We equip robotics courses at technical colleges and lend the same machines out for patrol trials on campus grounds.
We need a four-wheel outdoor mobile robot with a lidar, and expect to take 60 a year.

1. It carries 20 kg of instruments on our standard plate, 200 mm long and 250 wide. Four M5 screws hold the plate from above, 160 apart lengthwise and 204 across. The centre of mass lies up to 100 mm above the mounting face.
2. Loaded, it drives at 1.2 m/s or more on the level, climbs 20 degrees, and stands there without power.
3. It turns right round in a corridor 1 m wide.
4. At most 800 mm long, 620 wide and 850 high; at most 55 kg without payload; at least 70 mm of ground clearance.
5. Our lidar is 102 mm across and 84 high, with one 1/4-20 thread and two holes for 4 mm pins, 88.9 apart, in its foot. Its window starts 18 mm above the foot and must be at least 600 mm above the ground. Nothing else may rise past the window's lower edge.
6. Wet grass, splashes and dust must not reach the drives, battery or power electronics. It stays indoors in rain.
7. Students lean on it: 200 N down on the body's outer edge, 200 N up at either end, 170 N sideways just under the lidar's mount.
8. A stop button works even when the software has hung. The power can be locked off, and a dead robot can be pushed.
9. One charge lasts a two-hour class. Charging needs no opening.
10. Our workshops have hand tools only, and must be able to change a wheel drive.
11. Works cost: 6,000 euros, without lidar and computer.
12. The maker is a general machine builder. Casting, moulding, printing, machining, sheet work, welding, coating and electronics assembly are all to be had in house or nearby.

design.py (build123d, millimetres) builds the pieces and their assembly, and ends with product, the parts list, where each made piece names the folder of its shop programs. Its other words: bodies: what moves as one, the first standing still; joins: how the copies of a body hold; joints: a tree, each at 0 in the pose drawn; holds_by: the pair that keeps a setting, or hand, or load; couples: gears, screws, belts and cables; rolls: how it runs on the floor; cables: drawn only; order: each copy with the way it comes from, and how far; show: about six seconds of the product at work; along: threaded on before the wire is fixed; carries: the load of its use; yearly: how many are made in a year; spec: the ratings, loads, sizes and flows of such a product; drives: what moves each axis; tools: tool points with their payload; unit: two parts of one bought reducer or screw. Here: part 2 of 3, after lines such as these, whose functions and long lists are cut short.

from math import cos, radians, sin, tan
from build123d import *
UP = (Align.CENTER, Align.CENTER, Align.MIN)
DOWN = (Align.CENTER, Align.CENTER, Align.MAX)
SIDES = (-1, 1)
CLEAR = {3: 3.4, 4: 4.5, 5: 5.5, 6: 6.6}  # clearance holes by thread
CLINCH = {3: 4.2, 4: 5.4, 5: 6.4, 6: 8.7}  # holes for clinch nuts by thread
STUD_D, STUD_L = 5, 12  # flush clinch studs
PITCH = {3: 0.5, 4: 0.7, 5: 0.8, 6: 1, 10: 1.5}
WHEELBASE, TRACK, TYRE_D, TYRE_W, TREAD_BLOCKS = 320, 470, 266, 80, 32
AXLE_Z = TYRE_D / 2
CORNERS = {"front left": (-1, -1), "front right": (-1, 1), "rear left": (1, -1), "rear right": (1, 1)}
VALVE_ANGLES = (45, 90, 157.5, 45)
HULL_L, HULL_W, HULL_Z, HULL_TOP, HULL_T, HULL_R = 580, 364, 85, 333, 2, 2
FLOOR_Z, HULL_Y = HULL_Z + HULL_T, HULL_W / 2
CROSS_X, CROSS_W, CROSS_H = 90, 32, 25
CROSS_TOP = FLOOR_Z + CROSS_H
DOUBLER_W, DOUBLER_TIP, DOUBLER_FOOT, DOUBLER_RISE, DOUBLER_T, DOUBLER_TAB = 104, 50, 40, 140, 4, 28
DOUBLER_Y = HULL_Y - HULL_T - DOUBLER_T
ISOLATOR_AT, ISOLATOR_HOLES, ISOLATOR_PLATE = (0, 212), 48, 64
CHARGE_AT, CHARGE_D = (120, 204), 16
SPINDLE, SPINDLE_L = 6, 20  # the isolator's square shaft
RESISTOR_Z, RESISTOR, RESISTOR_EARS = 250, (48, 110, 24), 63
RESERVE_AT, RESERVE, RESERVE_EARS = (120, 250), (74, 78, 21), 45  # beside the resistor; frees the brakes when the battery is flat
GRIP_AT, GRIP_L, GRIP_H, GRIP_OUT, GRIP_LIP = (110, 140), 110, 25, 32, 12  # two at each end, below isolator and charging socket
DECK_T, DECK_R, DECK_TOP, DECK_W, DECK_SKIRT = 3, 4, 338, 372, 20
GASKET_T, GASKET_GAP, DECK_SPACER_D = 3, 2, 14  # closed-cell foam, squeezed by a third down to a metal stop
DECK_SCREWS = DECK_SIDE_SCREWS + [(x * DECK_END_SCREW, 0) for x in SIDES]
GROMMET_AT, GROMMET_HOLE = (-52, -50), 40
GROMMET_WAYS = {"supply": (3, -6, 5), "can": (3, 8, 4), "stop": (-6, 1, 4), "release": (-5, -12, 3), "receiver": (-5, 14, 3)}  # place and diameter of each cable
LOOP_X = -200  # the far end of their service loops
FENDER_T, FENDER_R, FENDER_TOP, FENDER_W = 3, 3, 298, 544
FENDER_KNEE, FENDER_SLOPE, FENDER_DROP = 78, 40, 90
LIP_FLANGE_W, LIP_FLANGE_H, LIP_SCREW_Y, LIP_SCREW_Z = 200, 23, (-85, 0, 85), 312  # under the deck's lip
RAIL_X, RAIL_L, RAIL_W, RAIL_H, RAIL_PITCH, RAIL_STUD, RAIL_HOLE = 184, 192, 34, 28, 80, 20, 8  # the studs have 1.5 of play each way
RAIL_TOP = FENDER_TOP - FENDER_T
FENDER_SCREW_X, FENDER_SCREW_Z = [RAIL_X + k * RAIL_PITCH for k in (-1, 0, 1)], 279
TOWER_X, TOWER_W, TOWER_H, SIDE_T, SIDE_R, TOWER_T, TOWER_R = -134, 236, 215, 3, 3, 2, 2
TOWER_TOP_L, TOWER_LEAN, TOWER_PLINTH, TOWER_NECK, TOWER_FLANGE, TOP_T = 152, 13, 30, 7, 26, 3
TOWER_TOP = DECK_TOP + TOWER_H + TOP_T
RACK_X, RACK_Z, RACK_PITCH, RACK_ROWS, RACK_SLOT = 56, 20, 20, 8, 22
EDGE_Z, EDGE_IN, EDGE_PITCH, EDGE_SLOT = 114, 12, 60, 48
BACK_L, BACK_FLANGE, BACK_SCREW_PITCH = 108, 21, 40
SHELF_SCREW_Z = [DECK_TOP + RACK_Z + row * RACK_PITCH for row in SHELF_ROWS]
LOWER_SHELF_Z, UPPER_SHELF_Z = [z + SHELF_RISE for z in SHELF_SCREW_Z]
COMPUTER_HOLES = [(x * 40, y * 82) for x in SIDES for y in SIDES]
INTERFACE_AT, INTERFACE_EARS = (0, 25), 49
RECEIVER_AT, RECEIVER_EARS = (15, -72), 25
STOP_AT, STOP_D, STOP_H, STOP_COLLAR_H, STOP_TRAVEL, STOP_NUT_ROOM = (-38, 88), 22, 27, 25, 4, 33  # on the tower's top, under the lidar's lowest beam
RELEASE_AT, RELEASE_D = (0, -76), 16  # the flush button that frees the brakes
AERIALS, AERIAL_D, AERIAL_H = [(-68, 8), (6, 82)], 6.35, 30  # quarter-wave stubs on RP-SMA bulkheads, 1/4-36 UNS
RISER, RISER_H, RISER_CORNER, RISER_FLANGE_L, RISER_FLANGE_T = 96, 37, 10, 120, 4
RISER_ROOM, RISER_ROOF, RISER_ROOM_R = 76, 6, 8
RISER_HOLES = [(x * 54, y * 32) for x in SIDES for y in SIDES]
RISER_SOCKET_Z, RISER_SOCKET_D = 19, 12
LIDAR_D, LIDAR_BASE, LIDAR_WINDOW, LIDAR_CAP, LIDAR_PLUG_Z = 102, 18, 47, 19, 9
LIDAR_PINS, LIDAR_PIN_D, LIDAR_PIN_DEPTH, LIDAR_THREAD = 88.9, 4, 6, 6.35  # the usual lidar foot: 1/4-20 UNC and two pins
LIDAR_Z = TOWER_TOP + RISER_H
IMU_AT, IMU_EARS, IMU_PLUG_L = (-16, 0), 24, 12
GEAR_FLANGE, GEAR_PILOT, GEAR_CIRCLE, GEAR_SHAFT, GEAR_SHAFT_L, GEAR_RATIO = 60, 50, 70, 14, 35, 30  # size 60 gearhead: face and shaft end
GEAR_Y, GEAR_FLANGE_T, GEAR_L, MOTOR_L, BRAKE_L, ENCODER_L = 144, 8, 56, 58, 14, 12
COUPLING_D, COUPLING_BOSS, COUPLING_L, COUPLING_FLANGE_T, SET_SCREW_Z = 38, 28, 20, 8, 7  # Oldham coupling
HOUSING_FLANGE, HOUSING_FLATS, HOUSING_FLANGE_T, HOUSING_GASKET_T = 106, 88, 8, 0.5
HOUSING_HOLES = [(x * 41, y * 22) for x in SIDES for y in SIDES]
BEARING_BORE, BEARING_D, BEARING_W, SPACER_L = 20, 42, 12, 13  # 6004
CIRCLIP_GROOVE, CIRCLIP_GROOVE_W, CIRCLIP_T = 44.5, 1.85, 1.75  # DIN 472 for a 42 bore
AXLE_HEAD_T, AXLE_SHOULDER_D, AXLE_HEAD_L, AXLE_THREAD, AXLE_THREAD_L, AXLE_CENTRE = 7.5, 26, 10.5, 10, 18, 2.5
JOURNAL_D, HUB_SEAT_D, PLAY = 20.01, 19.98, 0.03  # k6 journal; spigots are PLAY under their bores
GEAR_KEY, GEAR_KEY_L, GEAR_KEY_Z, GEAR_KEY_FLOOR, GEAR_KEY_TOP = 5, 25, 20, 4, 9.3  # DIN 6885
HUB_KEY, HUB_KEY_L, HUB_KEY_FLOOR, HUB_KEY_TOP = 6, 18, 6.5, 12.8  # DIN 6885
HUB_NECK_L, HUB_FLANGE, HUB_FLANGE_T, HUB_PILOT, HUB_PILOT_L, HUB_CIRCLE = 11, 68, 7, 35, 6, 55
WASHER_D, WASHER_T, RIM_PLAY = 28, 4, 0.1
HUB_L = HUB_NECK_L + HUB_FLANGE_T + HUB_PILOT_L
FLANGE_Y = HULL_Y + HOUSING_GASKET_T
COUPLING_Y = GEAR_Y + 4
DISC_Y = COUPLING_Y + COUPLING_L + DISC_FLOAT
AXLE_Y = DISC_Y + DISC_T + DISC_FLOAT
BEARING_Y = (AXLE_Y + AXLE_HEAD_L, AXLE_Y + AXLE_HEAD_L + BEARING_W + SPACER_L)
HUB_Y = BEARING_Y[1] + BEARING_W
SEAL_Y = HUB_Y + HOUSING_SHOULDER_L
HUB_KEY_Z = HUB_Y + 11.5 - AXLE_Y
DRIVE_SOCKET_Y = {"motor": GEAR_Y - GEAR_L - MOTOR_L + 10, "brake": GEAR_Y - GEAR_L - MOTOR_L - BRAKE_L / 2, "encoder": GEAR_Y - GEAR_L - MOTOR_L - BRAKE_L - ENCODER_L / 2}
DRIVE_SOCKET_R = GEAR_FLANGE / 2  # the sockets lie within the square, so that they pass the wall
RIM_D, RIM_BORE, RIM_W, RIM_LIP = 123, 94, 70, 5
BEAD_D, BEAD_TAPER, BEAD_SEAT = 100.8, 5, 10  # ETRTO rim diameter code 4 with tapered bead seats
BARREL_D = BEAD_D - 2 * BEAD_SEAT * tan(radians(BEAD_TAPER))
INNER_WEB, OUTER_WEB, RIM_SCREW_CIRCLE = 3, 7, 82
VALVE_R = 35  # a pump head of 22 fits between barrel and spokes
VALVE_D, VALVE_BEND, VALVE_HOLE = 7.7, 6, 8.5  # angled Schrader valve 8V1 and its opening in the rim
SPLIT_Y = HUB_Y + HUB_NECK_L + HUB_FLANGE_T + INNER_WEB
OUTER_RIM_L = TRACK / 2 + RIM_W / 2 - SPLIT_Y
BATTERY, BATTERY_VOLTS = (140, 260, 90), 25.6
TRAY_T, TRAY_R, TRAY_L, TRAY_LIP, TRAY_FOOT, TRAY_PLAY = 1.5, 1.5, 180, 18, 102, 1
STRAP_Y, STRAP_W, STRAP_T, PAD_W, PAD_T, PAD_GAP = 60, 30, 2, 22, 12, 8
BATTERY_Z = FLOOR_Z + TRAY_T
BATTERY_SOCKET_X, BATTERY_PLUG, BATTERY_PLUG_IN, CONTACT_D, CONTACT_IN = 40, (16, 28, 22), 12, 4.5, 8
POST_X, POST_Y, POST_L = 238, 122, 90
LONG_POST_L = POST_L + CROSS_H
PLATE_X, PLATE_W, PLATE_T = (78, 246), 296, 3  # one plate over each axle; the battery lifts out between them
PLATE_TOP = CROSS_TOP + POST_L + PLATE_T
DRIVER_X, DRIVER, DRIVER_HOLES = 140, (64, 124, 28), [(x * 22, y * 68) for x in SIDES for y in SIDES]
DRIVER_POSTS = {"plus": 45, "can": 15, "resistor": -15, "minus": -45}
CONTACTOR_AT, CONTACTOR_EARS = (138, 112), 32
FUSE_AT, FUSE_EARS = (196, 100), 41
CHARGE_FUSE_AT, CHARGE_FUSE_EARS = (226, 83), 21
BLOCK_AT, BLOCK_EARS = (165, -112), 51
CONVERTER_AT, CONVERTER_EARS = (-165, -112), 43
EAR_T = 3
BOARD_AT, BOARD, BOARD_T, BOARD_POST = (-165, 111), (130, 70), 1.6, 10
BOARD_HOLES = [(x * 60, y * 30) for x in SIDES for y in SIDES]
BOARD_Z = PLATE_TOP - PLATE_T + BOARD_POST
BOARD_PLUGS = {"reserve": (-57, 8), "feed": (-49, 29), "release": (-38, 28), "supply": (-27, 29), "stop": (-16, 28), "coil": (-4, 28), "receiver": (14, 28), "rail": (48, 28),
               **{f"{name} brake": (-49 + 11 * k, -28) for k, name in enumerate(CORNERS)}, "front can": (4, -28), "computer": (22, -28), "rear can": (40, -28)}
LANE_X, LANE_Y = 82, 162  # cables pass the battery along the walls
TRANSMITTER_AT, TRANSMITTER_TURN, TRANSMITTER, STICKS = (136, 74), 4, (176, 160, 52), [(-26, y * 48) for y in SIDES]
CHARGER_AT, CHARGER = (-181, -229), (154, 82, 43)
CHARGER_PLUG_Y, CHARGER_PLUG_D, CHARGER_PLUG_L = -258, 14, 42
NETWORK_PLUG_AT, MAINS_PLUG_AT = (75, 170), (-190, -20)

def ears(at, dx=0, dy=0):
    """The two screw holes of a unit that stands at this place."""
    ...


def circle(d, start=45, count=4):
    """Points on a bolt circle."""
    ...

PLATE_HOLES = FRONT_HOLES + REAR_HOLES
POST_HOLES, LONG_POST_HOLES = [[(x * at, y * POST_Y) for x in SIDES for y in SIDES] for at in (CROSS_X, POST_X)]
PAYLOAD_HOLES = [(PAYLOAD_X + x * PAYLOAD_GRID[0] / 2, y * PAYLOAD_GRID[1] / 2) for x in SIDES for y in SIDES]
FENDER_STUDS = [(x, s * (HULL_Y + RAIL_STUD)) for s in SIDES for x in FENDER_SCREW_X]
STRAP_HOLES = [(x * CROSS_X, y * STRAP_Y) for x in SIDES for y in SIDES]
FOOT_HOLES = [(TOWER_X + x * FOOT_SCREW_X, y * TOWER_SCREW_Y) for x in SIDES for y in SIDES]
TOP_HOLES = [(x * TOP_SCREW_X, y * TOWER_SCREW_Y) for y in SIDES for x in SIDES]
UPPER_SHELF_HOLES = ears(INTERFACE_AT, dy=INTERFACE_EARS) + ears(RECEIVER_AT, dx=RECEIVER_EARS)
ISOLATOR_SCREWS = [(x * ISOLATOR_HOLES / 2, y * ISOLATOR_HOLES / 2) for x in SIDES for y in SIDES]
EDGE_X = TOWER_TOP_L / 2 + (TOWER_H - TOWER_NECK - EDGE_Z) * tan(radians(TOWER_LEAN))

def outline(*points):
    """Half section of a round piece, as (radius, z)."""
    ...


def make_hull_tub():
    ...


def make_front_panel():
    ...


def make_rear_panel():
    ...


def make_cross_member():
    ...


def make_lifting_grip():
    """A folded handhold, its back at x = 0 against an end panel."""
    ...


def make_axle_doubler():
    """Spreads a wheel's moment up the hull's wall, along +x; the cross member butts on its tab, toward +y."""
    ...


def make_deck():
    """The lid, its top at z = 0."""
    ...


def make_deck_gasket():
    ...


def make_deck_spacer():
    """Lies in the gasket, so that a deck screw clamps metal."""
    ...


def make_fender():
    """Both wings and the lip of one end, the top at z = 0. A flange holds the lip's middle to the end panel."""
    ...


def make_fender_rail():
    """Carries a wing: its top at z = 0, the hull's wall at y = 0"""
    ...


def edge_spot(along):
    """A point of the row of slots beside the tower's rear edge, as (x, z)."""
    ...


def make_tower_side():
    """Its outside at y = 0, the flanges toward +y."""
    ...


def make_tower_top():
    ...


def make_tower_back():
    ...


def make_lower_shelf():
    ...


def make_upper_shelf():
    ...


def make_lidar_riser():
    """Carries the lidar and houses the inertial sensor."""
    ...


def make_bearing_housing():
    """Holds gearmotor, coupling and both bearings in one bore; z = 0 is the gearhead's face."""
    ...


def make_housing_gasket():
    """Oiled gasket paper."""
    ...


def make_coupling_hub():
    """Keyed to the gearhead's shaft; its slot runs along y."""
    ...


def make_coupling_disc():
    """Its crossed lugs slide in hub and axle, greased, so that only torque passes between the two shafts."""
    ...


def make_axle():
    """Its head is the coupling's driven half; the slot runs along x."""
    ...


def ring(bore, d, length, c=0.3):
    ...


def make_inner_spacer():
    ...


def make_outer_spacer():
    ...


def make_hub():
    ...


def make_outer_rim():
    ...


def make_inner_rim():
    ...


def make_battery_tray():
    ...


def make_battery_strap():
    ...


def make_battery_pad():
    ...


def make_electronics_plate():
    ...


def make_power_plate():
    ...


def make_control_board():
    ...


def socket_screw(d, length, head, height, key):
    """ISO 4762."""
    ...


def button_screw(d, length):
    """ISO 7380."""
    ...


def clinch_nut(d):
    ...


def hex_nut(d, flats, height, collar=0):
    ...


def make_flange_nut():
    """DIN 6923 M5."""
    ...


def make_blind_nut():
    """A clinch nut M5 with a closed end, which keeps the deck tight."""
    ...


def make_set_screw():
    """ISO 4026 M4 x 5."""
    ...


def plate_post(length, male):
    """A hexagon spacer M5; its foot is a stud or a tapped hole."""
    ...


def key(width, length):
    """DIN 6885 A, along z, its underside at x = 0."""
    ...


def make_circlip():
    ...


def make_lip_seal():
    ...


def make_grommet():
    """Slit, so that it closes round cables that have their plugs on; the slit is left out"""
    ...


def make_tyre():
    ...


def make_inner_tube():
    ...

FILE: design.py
def make_valve():
    """An angled valve; z = 0 is the rim's split."""
    with BuildPart() as valve:
        with BuildLine(Plane.XZ) as stem:
            FilletPolyline((BEAD_D / 2, VALVE_HOLE / 2), (VALVE_R, VALVE_HOLE / 2), (VALVE_R, OUTER_RIM_L), radius=VALVE_BEND)
        with BuildSketch(Plane(stem.line @ 0, z_dir=stem.line % 0)):
            Circle(VALVE_D / 2)
        sweep()
        Cylinder(BARREL_D / 2, RIM_W, mode=Mode.INTERSECT)
        with Locations((VALVE_R, 0, OUTER_RIM_L + 1)):
            Cylinder(4.2, 11, align=DOWN)
        fillet(valve.edges().sort_by(Axis.Z)[-1], 1.5)
    return valve.part


# ---------------------------------------------------------------- bought: gearmotor, its face at z = 0


def make_gearhead():
    with BuildPart() as gearhead:
        with BuildSketch():
            RectangleRounded(GEAR_FLANGE, GEAR_FLANGE, 5)
            with Locations(*circle(GEAR_CIRCLE)):
                Circle(CLEAR[5] / 2, mode=Mode.SUBTRACT)
        extrude(amount=-GEAR_FLANGE_T)
        Cylinder(GEAR_FLANGE / 2 - 0.5, GEAR_L, align=DOWN)
        Cylinder((GEAR_PILOT - PLAY) / 2, 3, align=UP)
        Hole(17.1 / 2)
        with Locations((0, 0, -18)):
            Cylinder(24, GEAR_L - 24, align=DOWN, mode=Mode.SUBTRACT)
    return gearhead.part


def make_gearhead_output():
    with BuildPart() as output:
        revolve(outline((0, GEAR_SHAFT_L), (6.5, GEAR_SHAFT_L), (6.99, GEAR_SHAFT_L - 0.5), (6.99, 3.5), (8.5, 3.5), (8.5, -18.1), (21, -18.1), (21, -32), (0, -32)), Axis.Z)
        with Locations((GEAR_KEY_FLOOR, 0, GEAR_KEY_Z)):
            add(key(GEAR_KEY, GEAR_KEY_L), mode=Mode.SUBTRACT)
    return output.part


def drive_case(d, start, length, room, socket, socket_d):
    """One can of the gearmotor with its cable socket toward +x."""
    with BuildPart() as case:
        with Locations((0, 0, -start)):
            Cylinder(d / 2, length, align=DOWN)
        chamfer(case.edges().filter_by(GeomType.CIRCLE), 1)
        with Locations((0, 0, DRIVE_SOCKET_Y[socket] - GEAR_Y)):
            Cylinder(socket_d / 2, DRIVE_SOCKET_R, rotation=(0, 90, 0), align=UP)
        with Locations((0, 0, -start - 3)):
            Cylinder(room / 2, length - 6, align=DOWN, mode=Mode.SUBTRACT)
        with Locations((0, 0, -start)):
            Cylinder(8.1 / 2, length - 3 * (socket == "encoder"), align=DOWN, mode=Mode.SUBTRACT)
    return case.part


def make_motor_stator():
    return drive_case(GEAR_FLANGE - 1, GEAR_L, MOTOR_L, 31, "motor", 13)


def make_motor_brake():
    return drive_case(56, GEAR_L + MOTOR_L, BRAKE_L, 37, "brake", 9)


def make_motor_encoder():
    return drive_case(50, GEAR_L + MOTOR_L + BRAKE_L, ENCODER_L, 31, "encoder", 9)


def make_motor_rotor():
    """Sun pinion, magnet pack, brake disc and code disc on one shaft."""
    with BuildPart() as rotor:
        with Locations((0, 0, -32.5)):
            Cylinder(4, GEAR_L + MOTOR_L + BRAKE_L + ENCODER_L - 37, align=DOWN)
        for start, d, length in ((32.5, 16, 15), (GEAR_L + 3.1, 30, MOTOR_L - 6.2), (GEAR_L + MOTOR_L + 5, 36, 4), (GEAR_L + MOTOR_L + BRAKE_L + 5, 28, 1.5)):
            with Locations((0, 0, -start)):
                Cylinder(d / 2, length, align=DOWN)
    return rotor.part


# ---------------------------------------------------------------- bought: electrics


def boxed_unit(size, holes, posts=(), d=4, corner=3):
    """A unit in a case with screw ears; posts are its terminals and sockets: (place, direction, diameter, length)."""
    with BuildPart() as unit:
        with BuildSketch():
            RectangleRounded(size[0], size[1], corner)
        extrude(amount=size[2])
        chamfer(unit.edges().group_by(Axis.Z)[-1], 1)
        with BuildSketch():
            for x, y in holes:
                RectangleRounded(2 * abs(x) + 11, 2 * abs(y) + 11, 3)
            with Locations(*holes):
                Circle(CLEAR[d] / 2, mode=Mode.SUBTRACT)
        extrude(amount=EAR_T)
        for place, way, across, length in posts:
            with Locations(Plane(place, z_dir=way)):
                Cylinder(across / 2, length, align=UP)
    return unit.part


def finned(unit, size, count, height):
    """The same with cooling fins along x on its top."""
    with BuildPart() as part:
        add(unit)
        with Locations((size[3], 0, size[2])):
            with GridLocations(0, size[1] / count, 1, count):
                Box(size[0], 2, height, align=UP)
    return part.part


X, Y, Z = (1, 0, 0), (0, 1, 0), (0, 0, 1)
NX, NZ = (-1, 0, 0), (0, 0, -1)
DRIVER_PORTS = {name: ((-22, y, DRIVER[2]), Z, 11, 8) for name, y in DRIVER_POSTS.items()}
DRIVER_PORTS |= {(name, s): ((DRIVER[0] / 2, s * y, 15), X, 13 if name == "motor" else 9, 6) for name, y in DRIVE_SOCKET_Y.items() if name != "brake" for s in SIDES}
CONTACTOR_PORTS = {"in": ((0, 12, 50), Z, 12, 10), "out": ((0, -10, 50), Z, 12, 10), "coil": ((-16, 0, 50), Z, 7, 5)}
FUSE_PORTS = {"in": ((-20, 0, 22), Z, 12, 8), "out": ((20, 0, 22), Z, 12, 8)}
CHARGE_FUSE_PORTS = {"in": ((0, 7, 22), Z, 9, 6), "plus": ((-5, -7, 22), Z, 8, 6), "minus": ((5, -7, 22), Z, 8, 6)}
BLOCK_PORTS = {"plus": ((12, 33, 24), Z, 12, 8), "minus": ((-12, 33, 24), Z, 12, 8), "front": ((-14, 8, 24), Z, 11, 8), "rear": ((14, 8, 24), Z, 11, 8),
               "converter": ((12, -14, 24), Z, 9, 6), "board": ((-12, -14, 24), Z, 9, 6), "rail in": ((-19, -33, 24), Z, 11, 8), "rail out": ((-5, -33, 24), Z, 9, 6)}
CONVERTER_PORTS = {"in": ((-26, 0, 26), Z, 9, 6), "out": ((26, 0, 26), Z, 9, 6)}
COMPUTER = (110, 150, 42)
COMPUTER_PORTS = {name: ((COMPUTER[0] / 2, y, 22), X, 10, 5) for name, y in (("supply", -56), ("can", -42), ("imu", -14), ("lidar supply", 8), ("lidar data", 30), ("trainer", 44), ("network", 60))}
INTERFACE = (80, 84, 28)
INTERFACE_PORTS = {"lidar": ((0, -25, INTERFACE[2]), Z, 11, 5), "supply": ((INTERFACE[0] / 2, -17, 14), X, 10, 5), "data": ((INTERFACE[0] / 2, 5, 14), X, 10, 5)}
RECEIVER_PORTS = {"signal": ((12, 5, 14), Z, 7, 4), 0: ((-12, -5, 14), Z, 5, 4), 1: ((-2, 5, 14), Z, 5, 4)}
IMU_PORTS = {"data": ((15, 0, 7), X, 8, 3)}
BATTERY_PORTS = {name: ((0, s * 7, BATTERY_PLUG[2]), Z, 9, 6) for name, s in (("minus", -1), ("plus", 1))}
ISOLATOR_PORTS = {name: ((-30, y, 26), Z, 11, 5) for name, y in (("in", 13), ("out", -13))}
RESISTOR_PORTS = {"lead": ((0, 15, RESISTOR[2]), Z, 9, 5)}
RESERVE_PORTS = {"out": ((-RESERVE[0] / 2, 20, 11), NX, 7, 5)}
CHARGER_PORTS = {"out": ((CHARGER[0] / 2, 25, 14), X, 9, 10), "mains": ((-CHARGER[0] / 2, 10, 22), NX, 14, 2)}


def make_motor_driver():
    return finned(boxed_unit(DRIVER, DRIVER_HOLES, DRIVER_PORTS.values()), (40, 116, DRIVER[2], 9), 14, 6)


def make_contactor():
    return boxed_unit((48, 50, 50), ears((0, 0), dy=CONTACTOR_EARS), CONTACTOR_PORTS.values(), corner=22)


def make_main_fuse():
    return boxed_unit((68, 26, 22), ears((0, 0), dx=FUSE_EARS), FUSE_PORTS.values())


def make_charge_fuse():
    return boxed_unit((22, 30, 22), ears((0, 0), dy=CHARGE_FUSE_EARS), CHARGE_FUSE_PORTS.values())


def make_fuse_block():
    return boxed_unit((56, 88, 24), ears((0, 0), dy=BLOCK_EARS), BLOCK_PORTS.values())


def make_converter():
    return finned(boxed_unit((72, 44, 26), ears((0, 0), dx=CONVERTER_EARS), CONVERTER_PORTS.values()), (36, 40, 26, 0), 6, 5)


def make_braking_resistor():
    return boxed_unit(RESISTOR, ears((0, 0), dy=RESISTOR_EARS), RESISTOR_PORTS.values(), d=STUD_D)


def make_reserve_battery():
    return boxed_unit(RESERVE, ears((0, 0), dx=RESERVE_EARS), RESERVE_PORTS.values(), d=STUD_D)


def make_computer():
    return finned(boxed_unit(COMPUTER, COMPUTER_HOLES, COMPUTER_PORTS.values()), (104, 144, COMPUTER[2], 0), 18, 8)


def make_lidar_interface():
    return boxed_unit(INTERFACE, ears((0, 0), dy=INTERFACE_EARS), INTERFACE_PORTS.values())


def make_receiver():
    return boxed_unit((38, 26, 14), ears((0, 0), dx=RECEIVER_EARS), RECEIVER_PORTS.values())


def make_inertial_sensor():
    return boxed_unit((30, 36, 14), ears((0, 0), dy=IMU_EARS), IMU_PORTS.values(), d=3)


def make_inertial_plug():
    return ring(3, 8, IMU_PLUG_L)


def keyed_section():
    """The nose of the battery's plug, which goes in one way only."""
    with BuildSketch() as section:
        Rectangle(BATTERY_PLUG[0] - 5, BATTERY_PLUG[1] - 5)
        chamfer(section.vertices().group_by(Axis.Y)[0], 3)
    return section.sketch


def make_battery():
    with BuildPart() as battery:
        Box(*BATTERY, align=UP)
        fillet(battery.edges(), 4)
        extrude(Pos(BATTERY_SOCKET_X, 0, BATTERY[2]) * keyed_section(), -BATTERY_PLUG_IN - 1, mode=Mode.SUBTRACT)
        with Locations(*[(BATTERY_SOCKET_X, place[1], BATTERY[2]) for place, *_ in BATTERY_PORTS.values()]):
            Hole(CONTACT_D / 2, BATTERY_PLUG_IN + CONTACT_IN + 1)
    return battery.part


def make_battery_plug():
    with BuildPart() as plug:
        Box(*BATTERY_PLUG, align=UP)
        fillet(plug.edges().filter_by(Axis.Z), 3)
        extrude(keyed_section(), -BATTERY_PLUG_IN)
        for place, _, across, length in BATTERY_PORTS.values():
            with Locations(place):
                Cylinder(across / 2, length, align=UP)
                Hole(CONTACT_D / 2)
    return plug.part


def make_battery_contact():
    """A pole of that plug: its lead is soldered in at z = 0, and its tip stands in the pack's socket."""
    (_, _, top), _, _, boot = BATTERY_PORTS["plus"]
    with BuildPart() as contact:
        Cylinder(CONTACT_D / 2, boot + top + BATTERY_PLUG_IN + CONTACT_IN, align=DOWN)
        fillet(contact.edges().sort_by(Axis.Z)[0], 1.5)
    return contact.part


def make_isolator_block():
    """The switch behind the panel, along -x from its face."""
    with BuildPart() as block:
        with BuildSketch(Plane.YZ):
            RectangleRounded(58, 58, 4)
            with Locations(*ISOLATOR_SCREWS):
                Circle(4 / 2, mode=Mode.SUBTRACT)
        extrude(amount=-10)
        with BuildSketch(Plane.YZ.offset(-10)):
            RectangleRounded(50, 52, 5)
        extrude(amount=-42)
        Cylinder(9.1 / 2, 12, rotation=(0, -90, 0), align=UP, mode=Mode.SUBTRACT)
        with Locations((-12, 0, 0)):
            Cylinder(20.2 / 2, 34.2, rotation=(0, -90, 0), align=UP, mode=Mode.SUBTRACT)
        for place, _, across, length in ISOLATOR_PORTS.values():
            with Locations(place):
                Cylinder(across / 2, length, align=UP)
    return block.part


def make_isolator_spindle():
    """The switch's cam drum, with the square shaft that the knob turns; z = 0 is the switch's face."""
    with BuildPart() as spindle:
        revolve(outline((0, 0), (4.5, 0), (4.5, -12.1), (10, -12.1), (10, -46.1), (0, -46.1)), Axis.Z)
        Box(SPINDLE, SPINDLE, SPINDLE_L, align=UP)
        chamfer(spindle.edges().group_by(Axis.Z)[-1], 0.8)
    return spindle.part


def make_isolator_plate():
    """Escutcheon and padlock collar."""
    with BuildPart() as plate:
        with BuildSketch():
            RectangleRounded(ISOLATOR_PLATE, ISOLATOR_PLATE, 3)
            with Locations(*ISOLATOR_SCREWS):
                Circle(CLEAR[4] / 2, mode=Mode.SUBTRACT)
        extrude(amount=8)
        Cylinder(29, 24, align=UP)
        Hole(12.1 / 2)
        Cylinder(16.4 / 2, 3, align=UP, mode=Mode.SUBTRACT)
        with Locations((0, 0, 12)):
            Cylinder(26, 12, align=UP, mode=Mode.SUBTRACT)
        with Locations((0, 0, 17)):
            with PolarLocations(28, 3, 205):
                Box(8, 5, 10, mode=Mode.SUBTRACT)
    return plate.part


def make_isolator_knob():
    """A collar behind the plate keeps it; its square socket takes the spindle."""
    with BuildPart() as knob:
        with Locations((0, 0, 24.2)):
            Cylinder(29, 5, align=UP)
        with BuildSketch(Plane.XY.offset(29.2)):
            RectangleRounded(14, 54, 5)
        extrude(amount=13, taper=6)
        with Locations((0, 0, 24.2)):
            Cylinder(22, 12.1, align=DOWN)
        with Locations((0, 0, 0.5)):
            Cylinder(6, 12, align=UP)
            Cylinder(8, 2.4, align=UP)
        Box(SPINDLE, SPINDLE, SPINDLE_L, align=UP, mode=Mode.SUBTRACT)
    return knob.part


def make_stop_body():
    with BuildPart() as body:
        revolve(outline((0, -40), (10, -40), (10, -16), (STOP_D / 2, -16), (STOP_D / 2, STOP_COLLAR_H), (14, STOP_COLLAR_H), (14, STOP_H), (6.1, STOP_H), (6.1, STOP_H - 16), (0, STOP_H - 16)), Axis.Z)
    return body.part


def make_stop_mushroom():
    with BuildPart() as mushroom:
        with Locations((0, 0, STOP_H + STOP_TRAVEL)):
            Cylinder(20, 11, align=UP)
            fillet(mushroom.edges().sort_by(Axis.Z)[-1], 7)
            Cylinder(6, 15, align=DOWN)
    return mushroom.part


def make_release_button():
    """Its cap is drawn as one with the body"""
    with BuildPart() as button:
        revolve(outline((0, -28), (7, -28), (7, -14), (RELEASE_D / 2, -14), (RELEASE_D / 2, 0), (9, 0), (9, 0.8), (8, 1.5), (6.5, 1.5), (6.5, 0.5), (6, 0.5), (6, 1.5), (0, 1.5)), Axis.Z)
    return button.part


def make_aerial():
    with BuildPart() as aerial:
        revolve(outline((0, -10), (AERIAL_D / 2, -10), (AERIAL_D / 2, 0), (4.5, 0), (4.5, 10), (3.5, AERIAL_H), (0, AERIAL_H)), Axis.Z)
        fillet(aerial.edges().sort_by(Axis.Z)[-1], 2)
    return aerial.part


def make_charge_socket():
    """With its dust cap on."""
    with BuildPart() as socket:
        revolve(outline((0, -16), (6, -16), (6, -12), (CHARGE_D / 2, -12), (CHARGE_D / 2, 0), (11, 0), (11, 2), (9.5, 2), (9.5, 9), (8.5, 10), (0, 10)), Axis.Z)
    return socket.part


def make_riser_socket():
    with BuildPart() as socket:
        revolve(outline((0, -9), (RISER_SOCKET_D / 2, -9), (RISER_SOCKET_D / 2, 0), (8, 0), (8, 3), (6.5, 3), (6.5, 13), (0, 13)), Axis.Z)
    return socket.part


def make_sensor_plug():
    with BuildPart() as plug:
        revolve(outline((0, 0), (5.5, 0), (6, 1), (6, 26), (4.5, 29), (4, 39), (0, 39)), Axis.Z)
    return plug.part


def make_lidar_base():
    with BuildPart() as base:
        Cylinder(LIDAR_D / 2, LIDAR_BASE, align=UP)
        chamfer(base.edges().sort_by(Axis.Z)[0], 1)
        with Locations((LIDAR_D / 2 - 3, 0, LIDAR_PLUG_Z)):
            Cylinder(7.5, 8, rotation=(0, 90, 0), align=UP)
            Cylinder(6, 21, rotation=(0, 90, 0), align=UP)
        Cylinder(LIDAR_THREAD / 2, 9, align=UP, mode=Mode.SUBTRACT)
        with Locations(*ears((0, 0), dy=LIDAR_PINS / 2)):
            Cylinder(LIDAR_PIN_D / 2 + 0.05, 5.5, align=UP, mode=Mode.SUBTRACT)
        with Locations((0, 0, LIDAR_BASE)):
            Hole(12.1 / 2, 6)
    return base.part


def make_lidar_window():
    return ring(LIDAR_D - 5, LIDAR_D, LIDAR_WINDOW, 0)


def make_lidar_cap():
    with BuildPart() as cap:
        Cylinder(LIDAR_D / 2, LIDAR_CAP, align=UP)
        fillet(cap.edges().sort_by(Axis.Z)[-1], 9)
        Cylinder(LIDAR_D / 2 - 6, LIDAR_CAP - 6, align=UP, mode=Mode.SUBTRACT)
    return cap.part


def make_lidar_rotor():
    """The optical head with its two lenses."""
    with BuildPart() as rotor:
        revolve(outline((0, -5.9), (6, -5.9), (6, 1), (43, 1), (43, LIDAR_WINDOW + 5), (0, LIDAR_WINDOW + 5)), Axis.Z)
        with Locations((30, 0, 5)):
            Box(20, 90, LIDAR_WINDOW, align=(Align.MIN, Align.CENTER, Align.MIN), mode=Mode.SUBTRACT)
        with Locations(*[(30, s * 14, LIDAR_WINDOW / 2) for s in SIDES]):
            Cylinder(12, 6, rotation=(0, 90, 0), align=UP)
    return rotor.part


# ---------------------------------------------------------------- bought: what lies on the robot


def make_transmitter():
    """Lying on its back, the head toward -x."""
    length, width, height = TRANSMITTER
    x, y = length / 2, width / 2
    with BuildPart() as case:
        with BuildSketch(Plane.XY.offset(12)) as plan:
            Polygon((x, -y + 8), (x, y - 8), (x - 45, y), (-x + 22, y), (-x, y - 30), (-x, -y + 30), (-x + 22, -y), (x - 45, -y), align=None)
            fillet(plan.vertices(), 16)
        extrude(amount=height - 12)
        fillet(case.edges().filter_by(Plane.XY), 7)
        with BuildSketch(Plane.XY.offset(25)):  # the seam of the two shells
            Rectangle(2 * length, 2 * width)
            offset(plan.sketch_local, -1, mode=Mode.SUBTRACT)
        extrude(amount=1, mode=Mode.SUBTRACT)
        with Locations(*[(x - 45 - 16 * k, s * (y - 1), 20) for s in SIDES for k in range(3)]):  # grip ribs
            Box(5, 5, 7)
        with Locations((x, -42, 36)):  # socket flap
            Box(2, 28, 15, mode=Mode.SUBTRACT)
            Box(3, 24, 11)
        with Locations(*[(a, b, height) for a, b in STICKS]):  # gimbal plates
            Box(68, 50, 1.5, align=UP)
        with Locations(*[(a, s * b, 0) for a, b in ((x - 14, y - 22), (-x + 26, y - 26)) for s in SIDES]):  # feet
            Box(20, 12, 20, align=UP)
        with Locations((20, 0, 3)):  # battery door
            Box(110, 90, 12, align=UP)
        with Locations(*[(a, b, height) for a, b in STICKS]):  # gimbals
            Cylinder(29, 3, align=UP)
            with Locations((0, 0, 3)):
                Cone(14, 24, 7, align=DOWN, mode=Mode.SUBTRACT)
        with Locations((53, 0, height)):  # screen and keys
            Box(40, 72, 2, align=DOWN, mode=Mode.SUBTRACT)
            with GridLocations(14, 96, 3, 2):
                Box(8, 12, 2, align=UP)
        with Locations((12, 0, height)):  # trims and power switch
            with GridLocations(0, 46, 1, 3):
                Box(7, 20, 3, align=UP)
        with Locations(*[(-x + 14, s * b, height - 2) for s in SIDES for b in (16, 38)]):  # toggles
            Cylinder(2, 14, rotation=(0, -25, 0), align=UP)
        with Locations((-x + 2, 0, height - 16)):  # aerial stub
            Cylinder(6, 14, rotation=(0, -90, 0), align=UP)
    return case.part


def make_transmitter_stick():
    with BuildPart() as stick:
        revolve(outline((0, 0), (2.5, 0), (2.5, 8), (4, 9), (4, 26), (3, 27), (0, 27)), Axis.Z)
    return stick.part


def make_charger():
    with BuildPart() as charger:
        Box(*CHARGER, align=UP)
        fillet(charger.edges(), 3)
        for place, way, across, length in CHARGER_PORTS.values():
            with Locations(Plane(place, z_dir=way)):
                Cylinder(across / 2, length, align=UP)
    return charger.part


def make_charger_plug():
    with BuildPart() as plug:
        with BuildSketch():
            RectangleRounded(CHARGER_PLUG_D, CHARGER_PLUG_D, 4.5)
        extrude(amount=CHARGER_PLUG_L / 2, both=True)
        with Locations((0, 0, CHARGER_PLUG_L / 2)):
            Hole(CHARGER_PLUG_D / 2 - 1.5, 8)
    return plug.part


def make_mains_plug():
    """The charger's; its pins point to +x."""
    with BuildPart() as plug:
        Box(30, 24, 14, align=UP)
        fillet(plug.edges().filter_by(Axis.X), 3)
        with Locations(*[(23, s * 6.35, 7) for s in SIDES]):
            Box(16, 1.5, 6.3)
    return plug.part


def make_network_plug():
    with BuildPart() as plug:
        Box(28, 12, 9, align=UP)
        chamfer(plug.edges().filter_by(Axis.X), 1)
    return plug.part


# ---------------------------------------------------------------- where things stand


def on(place, way=Z):
    """A place whose z points this way."""
    return Location(Plane(place, z_dir=way))


def axle_frame(sx, sy, angle):
    """z runs outward along an axle from the robot's middle plane; x lies at this angle above +x."""
    return Location(Plane((sx * WHEELBASE / 2, 0, AXLE_Z), (cos(radians(angle)), 0, sin(radians(angle))), (0, sy, 0)))


FIXED = [axle_frame(sx, sy, 0) for sx, sy in CORNERS.values()]
DOUBLERS = [Location(Plane((sx * WHEELBASE / 2, sy * (DOUBLER_Y + DOUBLER_T / 2), AXLE_Z), Z, (0, -sx, 0))) for sx, sy in CORNERS.values()]
MOTORS = [axle_frame(sx, sy, 90 - sx * 90) * Pos(Z=GEAR_Y) for sx, sy in CORNERS.values()]
WHEELS = [axle_frame(sx, sy, angle) for (sx, sy), angle in zip(CORNERS.values(), VALVE_ANGLES)]
ENDS = [Rot(Z=180), Rot(Z=0)]
TOWER = Pos(TOWER_X, 0, DECK_TOP)
BACK = TOWER * Pos(EDGE_X, 0, EDGE_Z) * Rot(Y=90 - TOWER_LEAN)
ROOF = Pos(TOWER_X, 0, TOWER_TOP)
LIDAR = Pos(TOWER_X, 0, LIDAR_Z)
SHELVES = [Pos(TOWER_X, 0, z) for z in (LOWER_SHELF_Z, UPPER_SHELF_Z)]
DRIVERS = [end * Pos(DRIVER_X, 0, PLATE_TOP) for end in ENDS]
CONTACTOR_PLACE, FUSE_PLACE, CHARGE_FUSE_PLACE, BLOCK_PLACE, CONVERTER_PLACE = [
    Pos(*at, PLATE_TOP) * Rot(Z=turn) for at, turn in ((CONTACTOR_AT, -90), (FUSE_AT, 90), (CHARGE_FUSE_AT, 0), (BLOCK_AT, -90), (CONVERTER_AT, 180))]
RESISTOR_PLACE = Pos(HULL_T - HULL_L / 2, 0, RESISTOR_Z) * Rot(Y=90)
RESERVE_PLACE = Pos(HULL_T - HULL_L / 2, *RESERVE_AT) * Rot(Y=90)
INTERFACE_PLACE, RECEIVER_PLACE = [SHELVES[1] * Pos(*at) for at in (INTERFACE_AT, RECEIVER_AT)]
BATTERY_PLACE = Pos(0, 0, BATTERY_Z)
BATTERY_PLUG_PLACE = BATTERY_PLACE * Pos(BATTERY_SOCKET_X, 0, BATTERY[2])
BOARD_PLACE = Pos(*BOARD_AT, BOARD_Z)
ISOLATOR = Location(Plane.YZ.offset(HULL_L / 2)) * Pos(*ISOLATOR_AT)
ISOLATOR_BLOCK = Pos(HULL_L / 2 - HULL_T, *ISOLATOR_AT)
CHARGE = on((HULL_L / 2, *CHARGE_AT), X)
STOP, RELEASE, IMU = [ROOF * Pos(*at) for at in (STOP_AT, RELEASE_AT, IMU_AT)]
IMU_PLUG = IMU * on(IMU_PORTS["data"][0], X) * Pos(Z=IMU_PORTS["data"][3])
RISER_SOCKET = ROOF * on((RISER / 2, 0, RISER_SOCKET_Z), X)
LIDAR_PLUG = LIDAR * on((LIDAR_D / 2 + 18, 0, LIDAR_PLUG_Z), X)
TRANSMITTER_PLACE = Pos(*TRANSMITTER_AT, DECK_TOP) * Rot(Z=TRANSMITTER_TURN)
CHARGER_PLACE = Pos(*CHARGER_AT, FENDER_TOP)
CHARGER_PLUG_Z = FENDER_TOP - (FENDER_KNEE - CHARGER_PLUG_L / 2) * tan(radians(FENDER_SLOPE)) + CHARGER_PLUG_D / 2
FENDER_SPOTS = [(e * x, s, FENDER_SCREW_Z) for e in SIDES for s in SIDES for x in FENDER_SCREW_X]
SHELF_SPOTS = [(TOWER_X + e * RACK_X, s, z) for z in SHELF_SCREW_Z for s in SIDES for e in SIDES]
BACK_SPOTS = [(TOWER_X + edge_spot(k * BACK_SCREW_PITCH)[0], s, DECK_TOP + edge_spot(k * BACK_SCREW_PITCH)[1]) for s in SIDES for k in (-1, 0, 1)]

if __name__ == "__main__":
    nut3, nut4, nut5, nut6, blind_nut, flange_nut = clinch_nut(3), clinch_nut(4), clinch_nut(5), clinch_nut(6), make_blind_nut(), make_flange_nut()
    m3x6, m3x8, m4x8, m4x10, m4x16 = button_screw(3, 6), button_screw(3, 8), button_screw(4, 8), button_screw(4, 10), button_screw(4, 16)
    m5x8, m5x10 = button_screw(5, 8), button_screw(5, 10)
    cap5x10, cap5x16 = socket_screw(5, 10, 8.5, 5, 4), socket_screw(5, 16, 8.5, 5, 4)
    cap6x16, cap6x20, set_screw, stud = socket_screw(6, 16, 10, 6, 5), socket_screw(6, 20, 10, 6, 5), make_set_screw(), Cylinder(STUD_D / 2, STUD_L, align=UP)
    cross_member, doubler, fender, deck_spacer, tower_side = make_cross_member(), make_axle_doubler(), make_fender(), make_deck_spacer(), make_tower_side()
    housing, housing_gasket, coupling_hub, disc, axle, hub = make_bearing_housing(), make_housing_gasket(), make_coupling_hub(), make_coupling_disc(), make_axle(), make_hub()
    rail, aerial, aerial_nut, long_post = make_fender_rail(), make_aerial(), hex_nut(AERIAL_D, 8, 2), plate_post(LONG_POST_L, False)
    lifting_grip = make_lifting_grip()
    inner_spacer, outer_spacer, circlip, lip_seal = make_inner_spacer(), make_outer_spacer(), make_circlip(), make_lip_seal()
    inner_ring, outer_ring = ring(BEARING_BORE, 27, BEARING_W, 0), ring(27.3, BEARING_D, BEARING_W)
    gearhead, output, stator, rotor, brake, encoder = make_gearhead(), make_gearhead_output(), make_motor_stator(), make_motor_rotor(), make_motor_brake(), make_motor_encoder()
    gear_key, hub_key, washer, lock_nut = key(GEAR_KEY, GEAR_KEY_L), key(HUB_KEY, HUB_KEY_L), ring(10.5, WASHER_D, WASHER_T, 0), hex_nut(AXLE_THREAD, 16, 8.4, 3)
    outer_rim, inner_rim, tyre, tube, valve = make_outer_rim(), make_inner_rim(), make_tyre(), make_inner_tube(), make_valve()
    strap, pad, post, driver, board_post = make_battery_strap(), make_battery_pad(), plate_post(POST_L, True), make_motor_driver(), ring(3, CLINCH[3], BOARD_POST, 0)
    pin, sensor_plug, stick, contact = Cylinder(LIDAR_PIN_D / 2, 10, align=UP), make_sensor_plug(), make_transmitter_stick(), make_battery_contact()
    assembly = Compound(children=[
        Location() * make_hull_tub(),  # Hull tub-1
        ENDS[0] * Pos(HULL_L / 2, 0, 0) * make_front_panel(),  # Front panel-1
        ENDS[1] * Pos(HULL_L / 2, 0, 0) * make_rear_panel(),  # Rear panel-1
        *[end * Pos(HULL_L / 2, s * GRIP_AT[0], GRIP_AT[1]) * lifting_grip for end in ENDS for s in SIDES],  # Lifting grip
        *[Pos(s * CROSS_X, 0, FLOOR_Z) * cross_member for s in SIDES],  # Cross member
        *[place * doubler for place in DOUBLERS],  # Axle doubler
        *[f * on((x, y, DOUBLER_Y), NZ) * nut6 for f in FIXED for x, y in HOUSING_HOLES],  # Doubler nut
        *[Pos(x, y, HULL_Z) * stud for x, y in LONG_POST_HOLES],  # Floor stud
        *[end * on((HULL_L / 2 - HULL_T, y, LIP_SCREW_Z), NX) * nut4 for end in ENDS for y in LIP_SCREW_Y],  # Lip nut
        *[RESISTOR_PLACE * Pos(0, s * RESISTOR_EARS, -HULL_T) * stud for s in SIDES],  # Resistor stud
        RESISTOR_PLACE * make_braking_resistor(),  # Braking resistor-1
        *[RESISTOR_PLACE * Pos(0, s * RESISTOR_EARS, EAR_T) * flange_nut for s in SIDES],  # Resistor nut
        *[RESERVE_PLACE * Pos(s * RESERVE_EARS, 0, -HULL_T) * stud for s in SIDES],  # Reserve stud
        RESERVE_PLACE * make_reserve_battery(),  # Reserve battery-1
        *[RESERVE_PLACE * Pos(s * RESERVE_EARS, 0, EAR_T) * flange_nut for s in SIDES],  # Reserve nut
        *[on((x, y, HULL_TOP - HULL_T), NZ) * nut5 for x, y in DECK_SCREWS],  # Deck nut
        *[on((x, s * (HULL_Y - HULL_T), z), (0, -s, 0)) * nut4 for x, s, z in FENDER_SPOTS],  # Fender nut
        *[on((x * CROSS_X, s * y, CROSS_TOP - HULL_T), NZ) * nut5 for x in SIDES for y in (STRAP_Y, POST_Y) for s in SIDES],  # Cross member nut
        *[m * gearhead for m in MOTORS],  # Gearhead
        *[w * Pos(Z=GEAR_Y) * output for w in WHEELS],  # Gearhead output
        *[m * stator for m in MOTORS],  # Motor stator
        *[m * rotor for m in MOTORS],  # Motor rotor
        *[m * brake for m in MOTORS],  # Motor brake
        *[m * encoder for m in MOTORS],  # Motor encoder
        *[w * Pos(GEAR_KEY_FLOOR, 0, GEAR_Y + GEAR_KEY_Z) * gear_key for w in WHEELS],  # Gearhead key
        *[w * Pos(Z=COUPLING_Y) * coupling_hub for w in WHEELS],  # Coupling hub
        *[w * on((COUPLING_BOSS / 2, 0, COUPLING_Y + SET_SCREW_Z), X) * set_screw for w in WHEELS],  # Coupling screw
        *[w * Pos(Z=DISC_Y) * disc for w in WHEELS],  # Coupling disc
        *[m * on((x, y, -GEAR_FLANGE_T), NZ) * cap5x16 for m in MOTORS for x, y in circle(GEAR_CIRCLE)],  # Gearhead screw
        *[f * Pos(Z=GEAR_Y) * housing for f in FIXED],  # Bearing housing
        *[f * Pos(Z=HULL_Y) * housing_gasket for f in FIXED],  # Housing gasket
        *[f * Pos(x, y, FLANGE_Y + HOUSING_FLANGE_T) * cap6x20 for f in FIXED for x, y in HOUSING_HOLES],  # Housing screw
        *[f * Pos(Z=y) * outer_ring for f in FIXED for y in BEARING_Y],  # Bearing outer ring
        *[w * Pos(Z=y) * inner_ring for w in WHEELS for y in BEARING_Y],  # Bearing inner ring
        *[f * Pos(Z=BEARING_Y[0] + BEARING_W) * outer_spacer for f in FIXED],  # Outer spacer
        *[w * Pos(Z=BEARING_Y[0] + BEARING_W) * inner_spacer for w in WHEELS],  # Inner spacer
        *[f * Pos(Z=BEARING_Y[0] - CIRCLIP_T) * circlip for f in FIXED],  # Circlip
        *[f * Pos(Z=SEAL_Y) * lip_seal for f in FIXED],  # Lip seal
        *[w * Pos(Z=AXLE_Y) * axle for w in WHEELS],  # Axle
        *[w * Pos(HUB_KEY_FLOOR, 0, AXLE_Y + HUB_KEY_Z) * hub_key for w in WHEELS],  # Hub key
        *[w * Pos(Z=HUB_Y) * hub for w in WHEELS],  # Hub
        *[w * Pos(Z=HUB_Y + HUB_L) * washer for w in WHEELS],  # Axle washer
        *[w * Pos(Z=HUB_Y + HUB_L + WASHER_T) * lock_nut for w in WHEELS],  # Axle nut

        *[w * Pos(Z=SPLIT_Y) * outer_rim for w in WHEELS],  # Outer rim
        *[w * Pos(Z=SPLIT_Y) * Rot(X=180) * inner_rim for w in WHEELS],  # Inner rim
        *[w * Pos(Z=TRACK / 2) * tyre for w in WHEELS],  # Tyre
        *[w * Pos(Z=TRACK / 2) * tube for w in WHEELS],  # Inner tube
        *[w * Pos(Z=SPLIT_Y) * valve for w in WHEELS],  # Tube valve
        *[w * on((x, y, SPLIT_Y - INNER_WEB), NZ) * cap5x10 for w in WHEELS for x, y in circle(RIM_SCREW_CIRCLE)],  # Rim screw
        *[w * Pos(x, y, SPLIT_Y + OUTER_WEB) * cap6x16 for w in WHEELS for x, y in circle(HUB_CIRCLE)],  # Wheel bolt
        ISOLATOR * make_isolator_plate(),  # Isolator plate-1
        ISOLATOR * make_isolator_knob(),  # Isolator knob-1
        ISOLATOR_BLOCK * make_isolator_block(),  # Isolator switch-1
        ISOLATOR * Pos(Z=-HULL_T) * make_isolator_spindle(),  # Isolator spindle-1
        *[ISOLATOR * Pos(x, y, 8) * m4x16 for x, y in ISOLATOR_SCREWS],  # Isolator screw
        CHARGE * make_charge_socket(),  # Charge socket-1
        CHARGE * on((0, 0, -HULL_T), NZ) * hex_nut(CHARGE_D, 19, 3),  # Charge socket nut-1
        STOP * make_stop_body(),  # Stop button-1
        STOP * ring(STOP_D + 0.2, 30, STOP_COLLAR_H),  # Stop collar-1
        STOP * make_stop_mushroom(),  # Stop mushroom-1
        STOP * on((0, 0, -TOP_T), NZ) * hex_nut(STOP_D, 27, 5),  # Stop button nut-1
        RELEASE * make_release_button(),  # Release button-1
        RELEASE * on((0, 0, -TOP_T), NZ) * hex_nut(RELEASE_D, 19, 3),  # Release button nut-1
        *[ROOF * Pos(*at) * aerial for at in AERIALS],  # Aerial
        *[ROOF * on((*at, -TOP_T), NZ) * aerial_nut for at in AERIALS],  # Aerial nut
        Pos(Z=FLOOR_Z) * make_battery_tray(),  # Battery tray-1
        BATTERY_PLACE * make_battery(),  # Battery-1
        BATTERY_PLUG_PLACE * make_battery_plug(),  # Battery plug-1
        *[BATTERY_PLUG_PLACE * Pos(x, y, z + boot) * contact for (x, y, z), _, _, boot in BATTERY_PORTS.values()],  # Battery contact
        *[Pos(0, s * STRAP_Y, CROSS_TOP + TRAY_T) * strap for s in SIDES],  # Battery strap
        *[Pos(0, s * STRAP_Y, BATTERY_Z + BATTERY[2] + PAD_GAP - PAD_T) * pad for s in SIDES],  # Battery pad
        *[Pos(x, y, CROSS_TOP + TRAY_T + STRAP_T) * m5x10 for x, y in STRAP_HOLES],  # Strap screw
        *[Pos(x, y, CROSS_TOP) * post for x, y in POST_HOLES],  # Plate post
        *[Pos(x, y, FLOOR_Z) * long_post for x, y in LONG_POST_HOLES],  # Long post
        Pos(Z=PLATE_TOP - PLATE_T) * make_electronics_plate(),  # Electronics plate-1
        Pos(Z=PLATE_TOP - PLATE_T) * make_power_plate(),  # Power plate-1
        *[Pos(x, y, PLATE_TOP) * m5x10 for x, y in POST_HOLES + LONG_POST_HOLES],  # Plate screw
        *[on((x, y, PLATE_TOP - PLATE_T), NZ) * nut4 for x, y in PLATE_HOLES],  # Plate nut
        *[Pos(x, y, PLATE_TOP + EAR_T) * m4x10 for x, y in PLATE_HOLES],  # Unit screw
        *[place * driver for place in DRIVERS],  # Motor driver
        CONTACTOR_PLACE * make_contactor(),  # Contactor-1
        FUSE_PLACE * make_main_fuse(),  # Main fuse-1
        CHARGE_FUSE_PLACE * make_charge_fuse(),  # Charge fuse-1
        BLOCK_PLACE * make_fuse_block(),  # Fuse block-1
        CONVERTER_PLACE * make_converter(),  # Converter-1
        *[BOARD_PLACE * Pos(x, y, -BOARD_POST) * board_post for x, y in BOARD_HOLES],  # Board standoff
        BOARD_PLACE * make_control_board(),  # Control board-1
        *[BOARD_PLACE * Pos(x, y, BOARD_T) * m3x6 for x, y in BOARD_HOLES],  # Board screw
        *[end * Pos(Z=FENDER_TOP) * fender for end in ENDS],  # Fender
        *[end * on((x, y, FENDER_TOP), NZ) * stud for end in ENDS for x, y in FENDER_STUDS],  # Fender stud
        *[end * on((x, y, RAIL_TOP - FENDER_T), NZ) * flange_nut for end in ENDS for x, y in FENDER_STUDS],  # Rail nut
        *[Pos(sx * RAIL_X, sy * HULL_Y, RAIL_TOP) * ENDS[sy > 0] * rail for sx, sy in CORNERS.values()],  # Fender rail
        *[on((x, s * (HULL_Y + FENDER_T), z), (0, s, 0)) * m4x8 for x, s, z in FENDER_SPOTS],  # Fender screw
        *[end * on((HULL_L / 2 + FENDER_T, y, LIP_SCREW_Z), X) * m4x8 for end in ENDS for y in LIP_SCREW_Y],  # Lip screw
        Pos(Z=DECK_TOP - DECK_T - GASKET_T) * make_deck_gasket(),  # Deck gasket-1
        *[Pos(x, y, HULL_TOP) * deck_spacer for x, y in DECK_SCREWS],  # Deck spacer
        Pos(Z=DECK_TOP) * make_deck(),  # Deck-1
        Pos(*GROMMET_AT, DECK_TOP) * make_grommet(),  # Grommet-1
        *[Pos(x, y, DECK_TOP) * m5x10 for x, y in DECK_SCREWS],  # Deck screw
        *[on((x, y, DECK_TOP - DECK_T), NZ) * nut5 for x, y in FOOT_HOLES],  # Tower foot nut
        *[on((x, y, DECK_TOP - DECK_T), NZ) * blind_nut for x, y in PAYLOAD_HOLES],  # Payload nut
        *[Pos(x, y, DECK_TOP + SIDE_T) * m5x10 for x, y in FOOT_HOLES],  # Tower foot screw
        *[TOWER * end * Pos(0, -TOWER_W / 2, 0) * tower_side for end in ENDS[::-1]],  # Tower side
        ROOF * Pos(Z=-TOP_T) * make_tower_top(),  # Tower top-1
        *[ROOF * on((x, y, -TOP_T - SIDE_T), NZ) * nut4 for x, y in TOP_HOLES],  # Tower top nut
        *[ROOF * Pos(x, y) * m4x10 for x, y in TOP_HOLES],  # Tower top screw
        BACK * make_tower_back(),  # Tower back-1
        *[on((x, s * (TOWER_W / 2 - SIDE_T - TOWER_T), z), (0, -s, 0)) * nut4 for x, s, z in BACK_SPOTS],  # Tower back nut
        *[on((x, s * TOWER_W / 2, z), (0, s, 0)) * m4x8 for x, s, z in BACK_SPOTS],  # Tower back screw
        SHELVES[0] * make_lower_shelf(),  # Lower shelf-1
        SHELVES[1] * make_upper_shelf(),  # Upper shelf-1
        *[on((x, s * (TOWER_W / 2 - SIDE_T - TOWER_T), z), (0, -s, 0)) * nut5 for x, s, z in SHELF_SPOTS],  # Shelf nut
        *[on((x, s * TOWER_W / 2, z), (0, s, 0)) * m5x8 for x, s, z in SHELF_SPOTS],  # Shelf screw
        *[place * on((x, y, -TOWER_T), NZ) * nut4 for place, holes in zip(SHELVES, (COMPUTER_HOLES, UPPER_SHELF_HOLES)) for x, y in holes],  # Equipment nut
        *[place * Pos(x, y, EAR_T) * m4x8 for place, holes in zip(SHELVES, (COMPUTER_HOLES, UPPER_SHELF_HOLES)) for x, y in holes],  # Equipment screw
        SHELVES[0] * make_computer(),  # Computer-1
        INTERFACE_PLACE * make_lidar_interface(),  # Lidar interface-1
        RECEIVER_PLACE * make_receiver(),  # Radio receiver-1
        IMU * make_inertial_sensor(),  # Inertial sensor-1
        IMU_PLUG * make_inertial_plug(),  # Inertial plug-1
        *[IMU * on((0, s * IMU_EARS, -TOP_T), NZ) * nut3 for s in SIDES],  # Sensor nut
        *[IMU * Pos(0, s * IMU_EARS, EAR_T) * m3x8 for s in SIDES],  # Sensor screw
        ROOF * make_lidar_riser(),  # Lidar riser-1
        *[ROOF * on((x, y, -TOP_T), NZ) * nut4 for x, y in RISER_HOLES],  # Riser nut
        *[ROOF * Pos(x, y, RISER_FLANGE_T) * m4x10 for x, y in RISER_HOLES],  # Riser screw
        RISER_SOCKET * make_riser_socket(),  # Riser socket-1
        RISER_SOCKET * Pos(Z=13) * sensor_plug,  # Riser plug-1
        *[LIDAR * Pos(0, s * LIDAR_PINS / 2, -LIDAR_PIN_DEPTH) * pin for s in SIDES],  # Lidar pin
        LIDAR * on((0, 0, -RISER_ROOF), NZ) * socket_screw(LIDAR_THREAD, 12.7, 9.5, 6.35, 4.8),  # Lidar screw-1
        LIDAR * make_lidar_base(),  # Lidar base-1
        LIDAR * Pos(Z=LIDAR_BASE) * make_lidar_rotor(),  # Lidar rotor-1
        LIDAR * Pos(Z=LIDAR_BASE) * make_lidar_window(),  # Lidar window-1
        LIDAR * Pos(Z=LIDAR_BASE + LIDAR_WINDOW) * make_lidar_cap(),  # Lidar cap-1
        LIDAR_PLUG * sensor_plug,  # Lidar plug-1
        TRANSMITTER_PLACE * make_transmitter(),  # Transmitter-1
        *[TRANSMITTER_PLACE * Pos(x, y, TRANSMITTER[2] - 4) * stick for x, y in STICKS],  # Transmitter stick
        CHARGER_PLACE * make_charger(),  # Charger-1
        on((0, CHARGER_PLUG_Y, CHARGER_PLUG_Z), X) * make_charger_plug(),  # Charger plug-1
        Pos(*NETWORK_PLUG_AT, DECK_TOP) * make_network_plug(),  # Network plug-1
        Pos(*MAINS_PLUG_AT, DECK_TOP) * make_mains_plug(),  # Mains plug-1
    ])


# ---------------------------------------------------------------- the product


def copies(name, count, first=1):
    return [f"{name}-{k}" for k in range(first, first + count)]


def share(name, k, each=1):
    """The copies of a piece that belong to the k-th wheel, end or shelf."""
    return copies(name, each, k * each + 1)


def tapped(d, spots, z0, z1, pitch=None, male=False):
    return [{"male": male, "d": d, "pitch": pitch or PITCH[d], "from": [x, y, z0], "to": [x, y, z1]} for x, y in spots]


def made(name, material, finish, **more):
    return {name: {"folder": name.lower().replace(" ", "_"), "material": material, "finish": finish, **more}}


def bought(names, what, finish=None, **more):
    return {name: {"bought": what, **({"finish": finish} if finish else {}), **more} for name in names.split(", ")}


def put(names, way, travel):
    return {"put": [names] if isinstance(names, str) else names, "from": list(way), "travel": travel}


def port(place, ports, name):
    """The mouth of a unit's socket and the way it faces."""
    foot, way, _, length = ports[name]
    return (place * Pos(Vector(foot) + Vector(way) * length)).position, (place * Pos(way)).position - place.position


def plug(name):
    """A connector of the control board."""
    return (BOARD_PLACE * Pos(*BOARD_PLUGS[name], BOARD_T)).position, Vector(Z)


def lead(d, colour, *corners, bend=4):
    """A cable along straight runs, its corners rounded to bend diameters."""
    corners = [Vector(c) for c in corners]
    ways = [(b - a).normalized() for a, b in zip(corners, corners[1:])]
    points = [(corners[0], ways[0])]
    for corner, a, b in zip(corners[1:], ways, ways[1:]):
        reach = bend * d * tan(radians(a.get_angle(b)) / 2)
        points += [(corner - a * reach, a), (corner + b * reach, b)]
    points.append((corners[-1], ways[-1]))
    return {"d": d, "finish": colour + " rubber", "through": [["hull", [round(v, 2) for v in p], [round(v, 3) for v in way]] for p, way in points]}


def rise(end, z):
    """From a socket that faces up to this height."""
    return [end[0], Vector(end[0].X, end[0].Y, z)]


def arch(d, colour, a, b, z):
    return lead(d, colour, *rise(a, z), *rise(b, z)[::-1], bend=3.5)


def along_wall(d, colour, a, b, z, side):
    """From one end of the hull to the other, clear of the battery's way out."""
    turn = LANE_X if a[0].X > 0 else -LANE_X
    return lead(d, colour, *rise(a, z), (turn, side * LANE_Y, z), (-turn, side * LANE_Y, z), *rise(b, z)[::-1], bend=3.5)


def under_top(at, depth):
    """The terminals of a part that hangs in the tower's top."""
    return (ROOF * Pos(*at, -depth)).position, Vector(NZ)


def behind(end, x):
    """From a socket that faces +x to this place."""
    return [end[0], Vector(x, end[0].Y, end[0].Z)]


def computer(name):
    return port(SHELVES[0], COMPUTER_PORTS, name)


def through_deck(name, colour, source, z, *tower):
    """From the hull through the grommet into the tower, with a loop that lets the deck be lifted and unplugged from below."""
    dx, dy, d = GROMMET_WAYS[name]
    x, y = GROMMET_AT[0] + dx, GROMMET_AT[1] + dy
    return lead(d, colour, *rise(source, z), (LOOP_X, y, z), (x, y, z), (x, y, tower[0].Z), *tower, bend=3.5)


def from_motor(k, name, z):
    """From a gearmotor's socket up through its plate's notch."""
    start = (MOTORS[k] * Pos(DRIVE_SOCKET_R, 0, DRIVE_SOCKET_Y[name] - GEAR_Y)).position
    turn = (MOTORS[k] * Pos(DRIVE_SOCKET_R + 24, 0, DRIVE_SOCKET_Y[name] - GEAR_Y)).position
    return [start, turn, Vector(turn.X, turn.Y, z)]


def drive_leads(k, sx, sy):
    """Phases and encoder of one gearmotor to its driver, and its brake to the control board."""
    leads, z = [], BRAKE_LEAD_Z[k]
    for name, d, colour in (("motor", 6, "orange"), ("encoder", 5, "black")):
        end = port(DRIVERS[sx > 0], DRIVER_PORTS, (name, sx * sy))[0]
        leads.append(lead(d, colour, *from_motor(k, name, end.Z), end, bend=3.5))
    lane = [(LANE_X, sy * DRIVE_SOCKET_Y["brake"], z), (LANE_X, LANE_Y, z), (-LANE_X, LANE_Y, z), (-LANE_X, 40, z)] if sx > 0 else []
    return [*leads, lead(4, "grey", *from_motor(k, "brake", z), *lane, *rise(plug(f"{list(CORNERS)[k]} brake"), z)[::-1], bend=3.5)]


def drive_steps(k, sy):
    """One wheel drive is built and tried on the bench, and goes into the hull from outside as a whole."""
    out, inward = (0, sy, 0), (0, -sy, 0)
    radial = Vector(cos(radians(VALVE_ANGLES[k])), 0, sin(radians(VALVE_ANGLES[k])))
    one = lambda *names: [f"{name}-{k + 1}" for name in names]
    near, far = [[f"Bearing {ring} ring-{2 * k + j}" for ring in ("outer", "inner")] for j in (1, 2)]
    return [
        {"group": f"drive {k + 1}", "steps": [
            {"put": one("Bearing housing")}, put(far, inward, 85), put(one("Outer spacer"), inward, 75), put(one("Inner spacer"), inward, 75), put(near, inward, 60),
            put(one("Circlip"), inward, 50), put(one("Axle"), inward, 130), {"put": one("Hub key"), "path": [list(radial * 4), [0, sy * 50, 0]]},
            put(one("Lip seal"), out, 50), put(one("Coupling disc"), inward, 45),
            {"group": f"gearmotor {k + 1}", "steps": [
                {"put": one(*GEARMOTOR)}, put(one("Gearhead key"), radial, 15), put(one("Coupling hub"), out, 40), put(one("Coupling screw"), radial, 25)]},
            put(f"@gearmotor {k + 1}", inward, 45), put(share("Gearhead screw", k, 4), inward, 160), put(one("Housing gasket"), inward, 190)]},
        put(f"@drive {k + 1}", out, 280), put(share("Housing screw", k, 4), out, 80)]
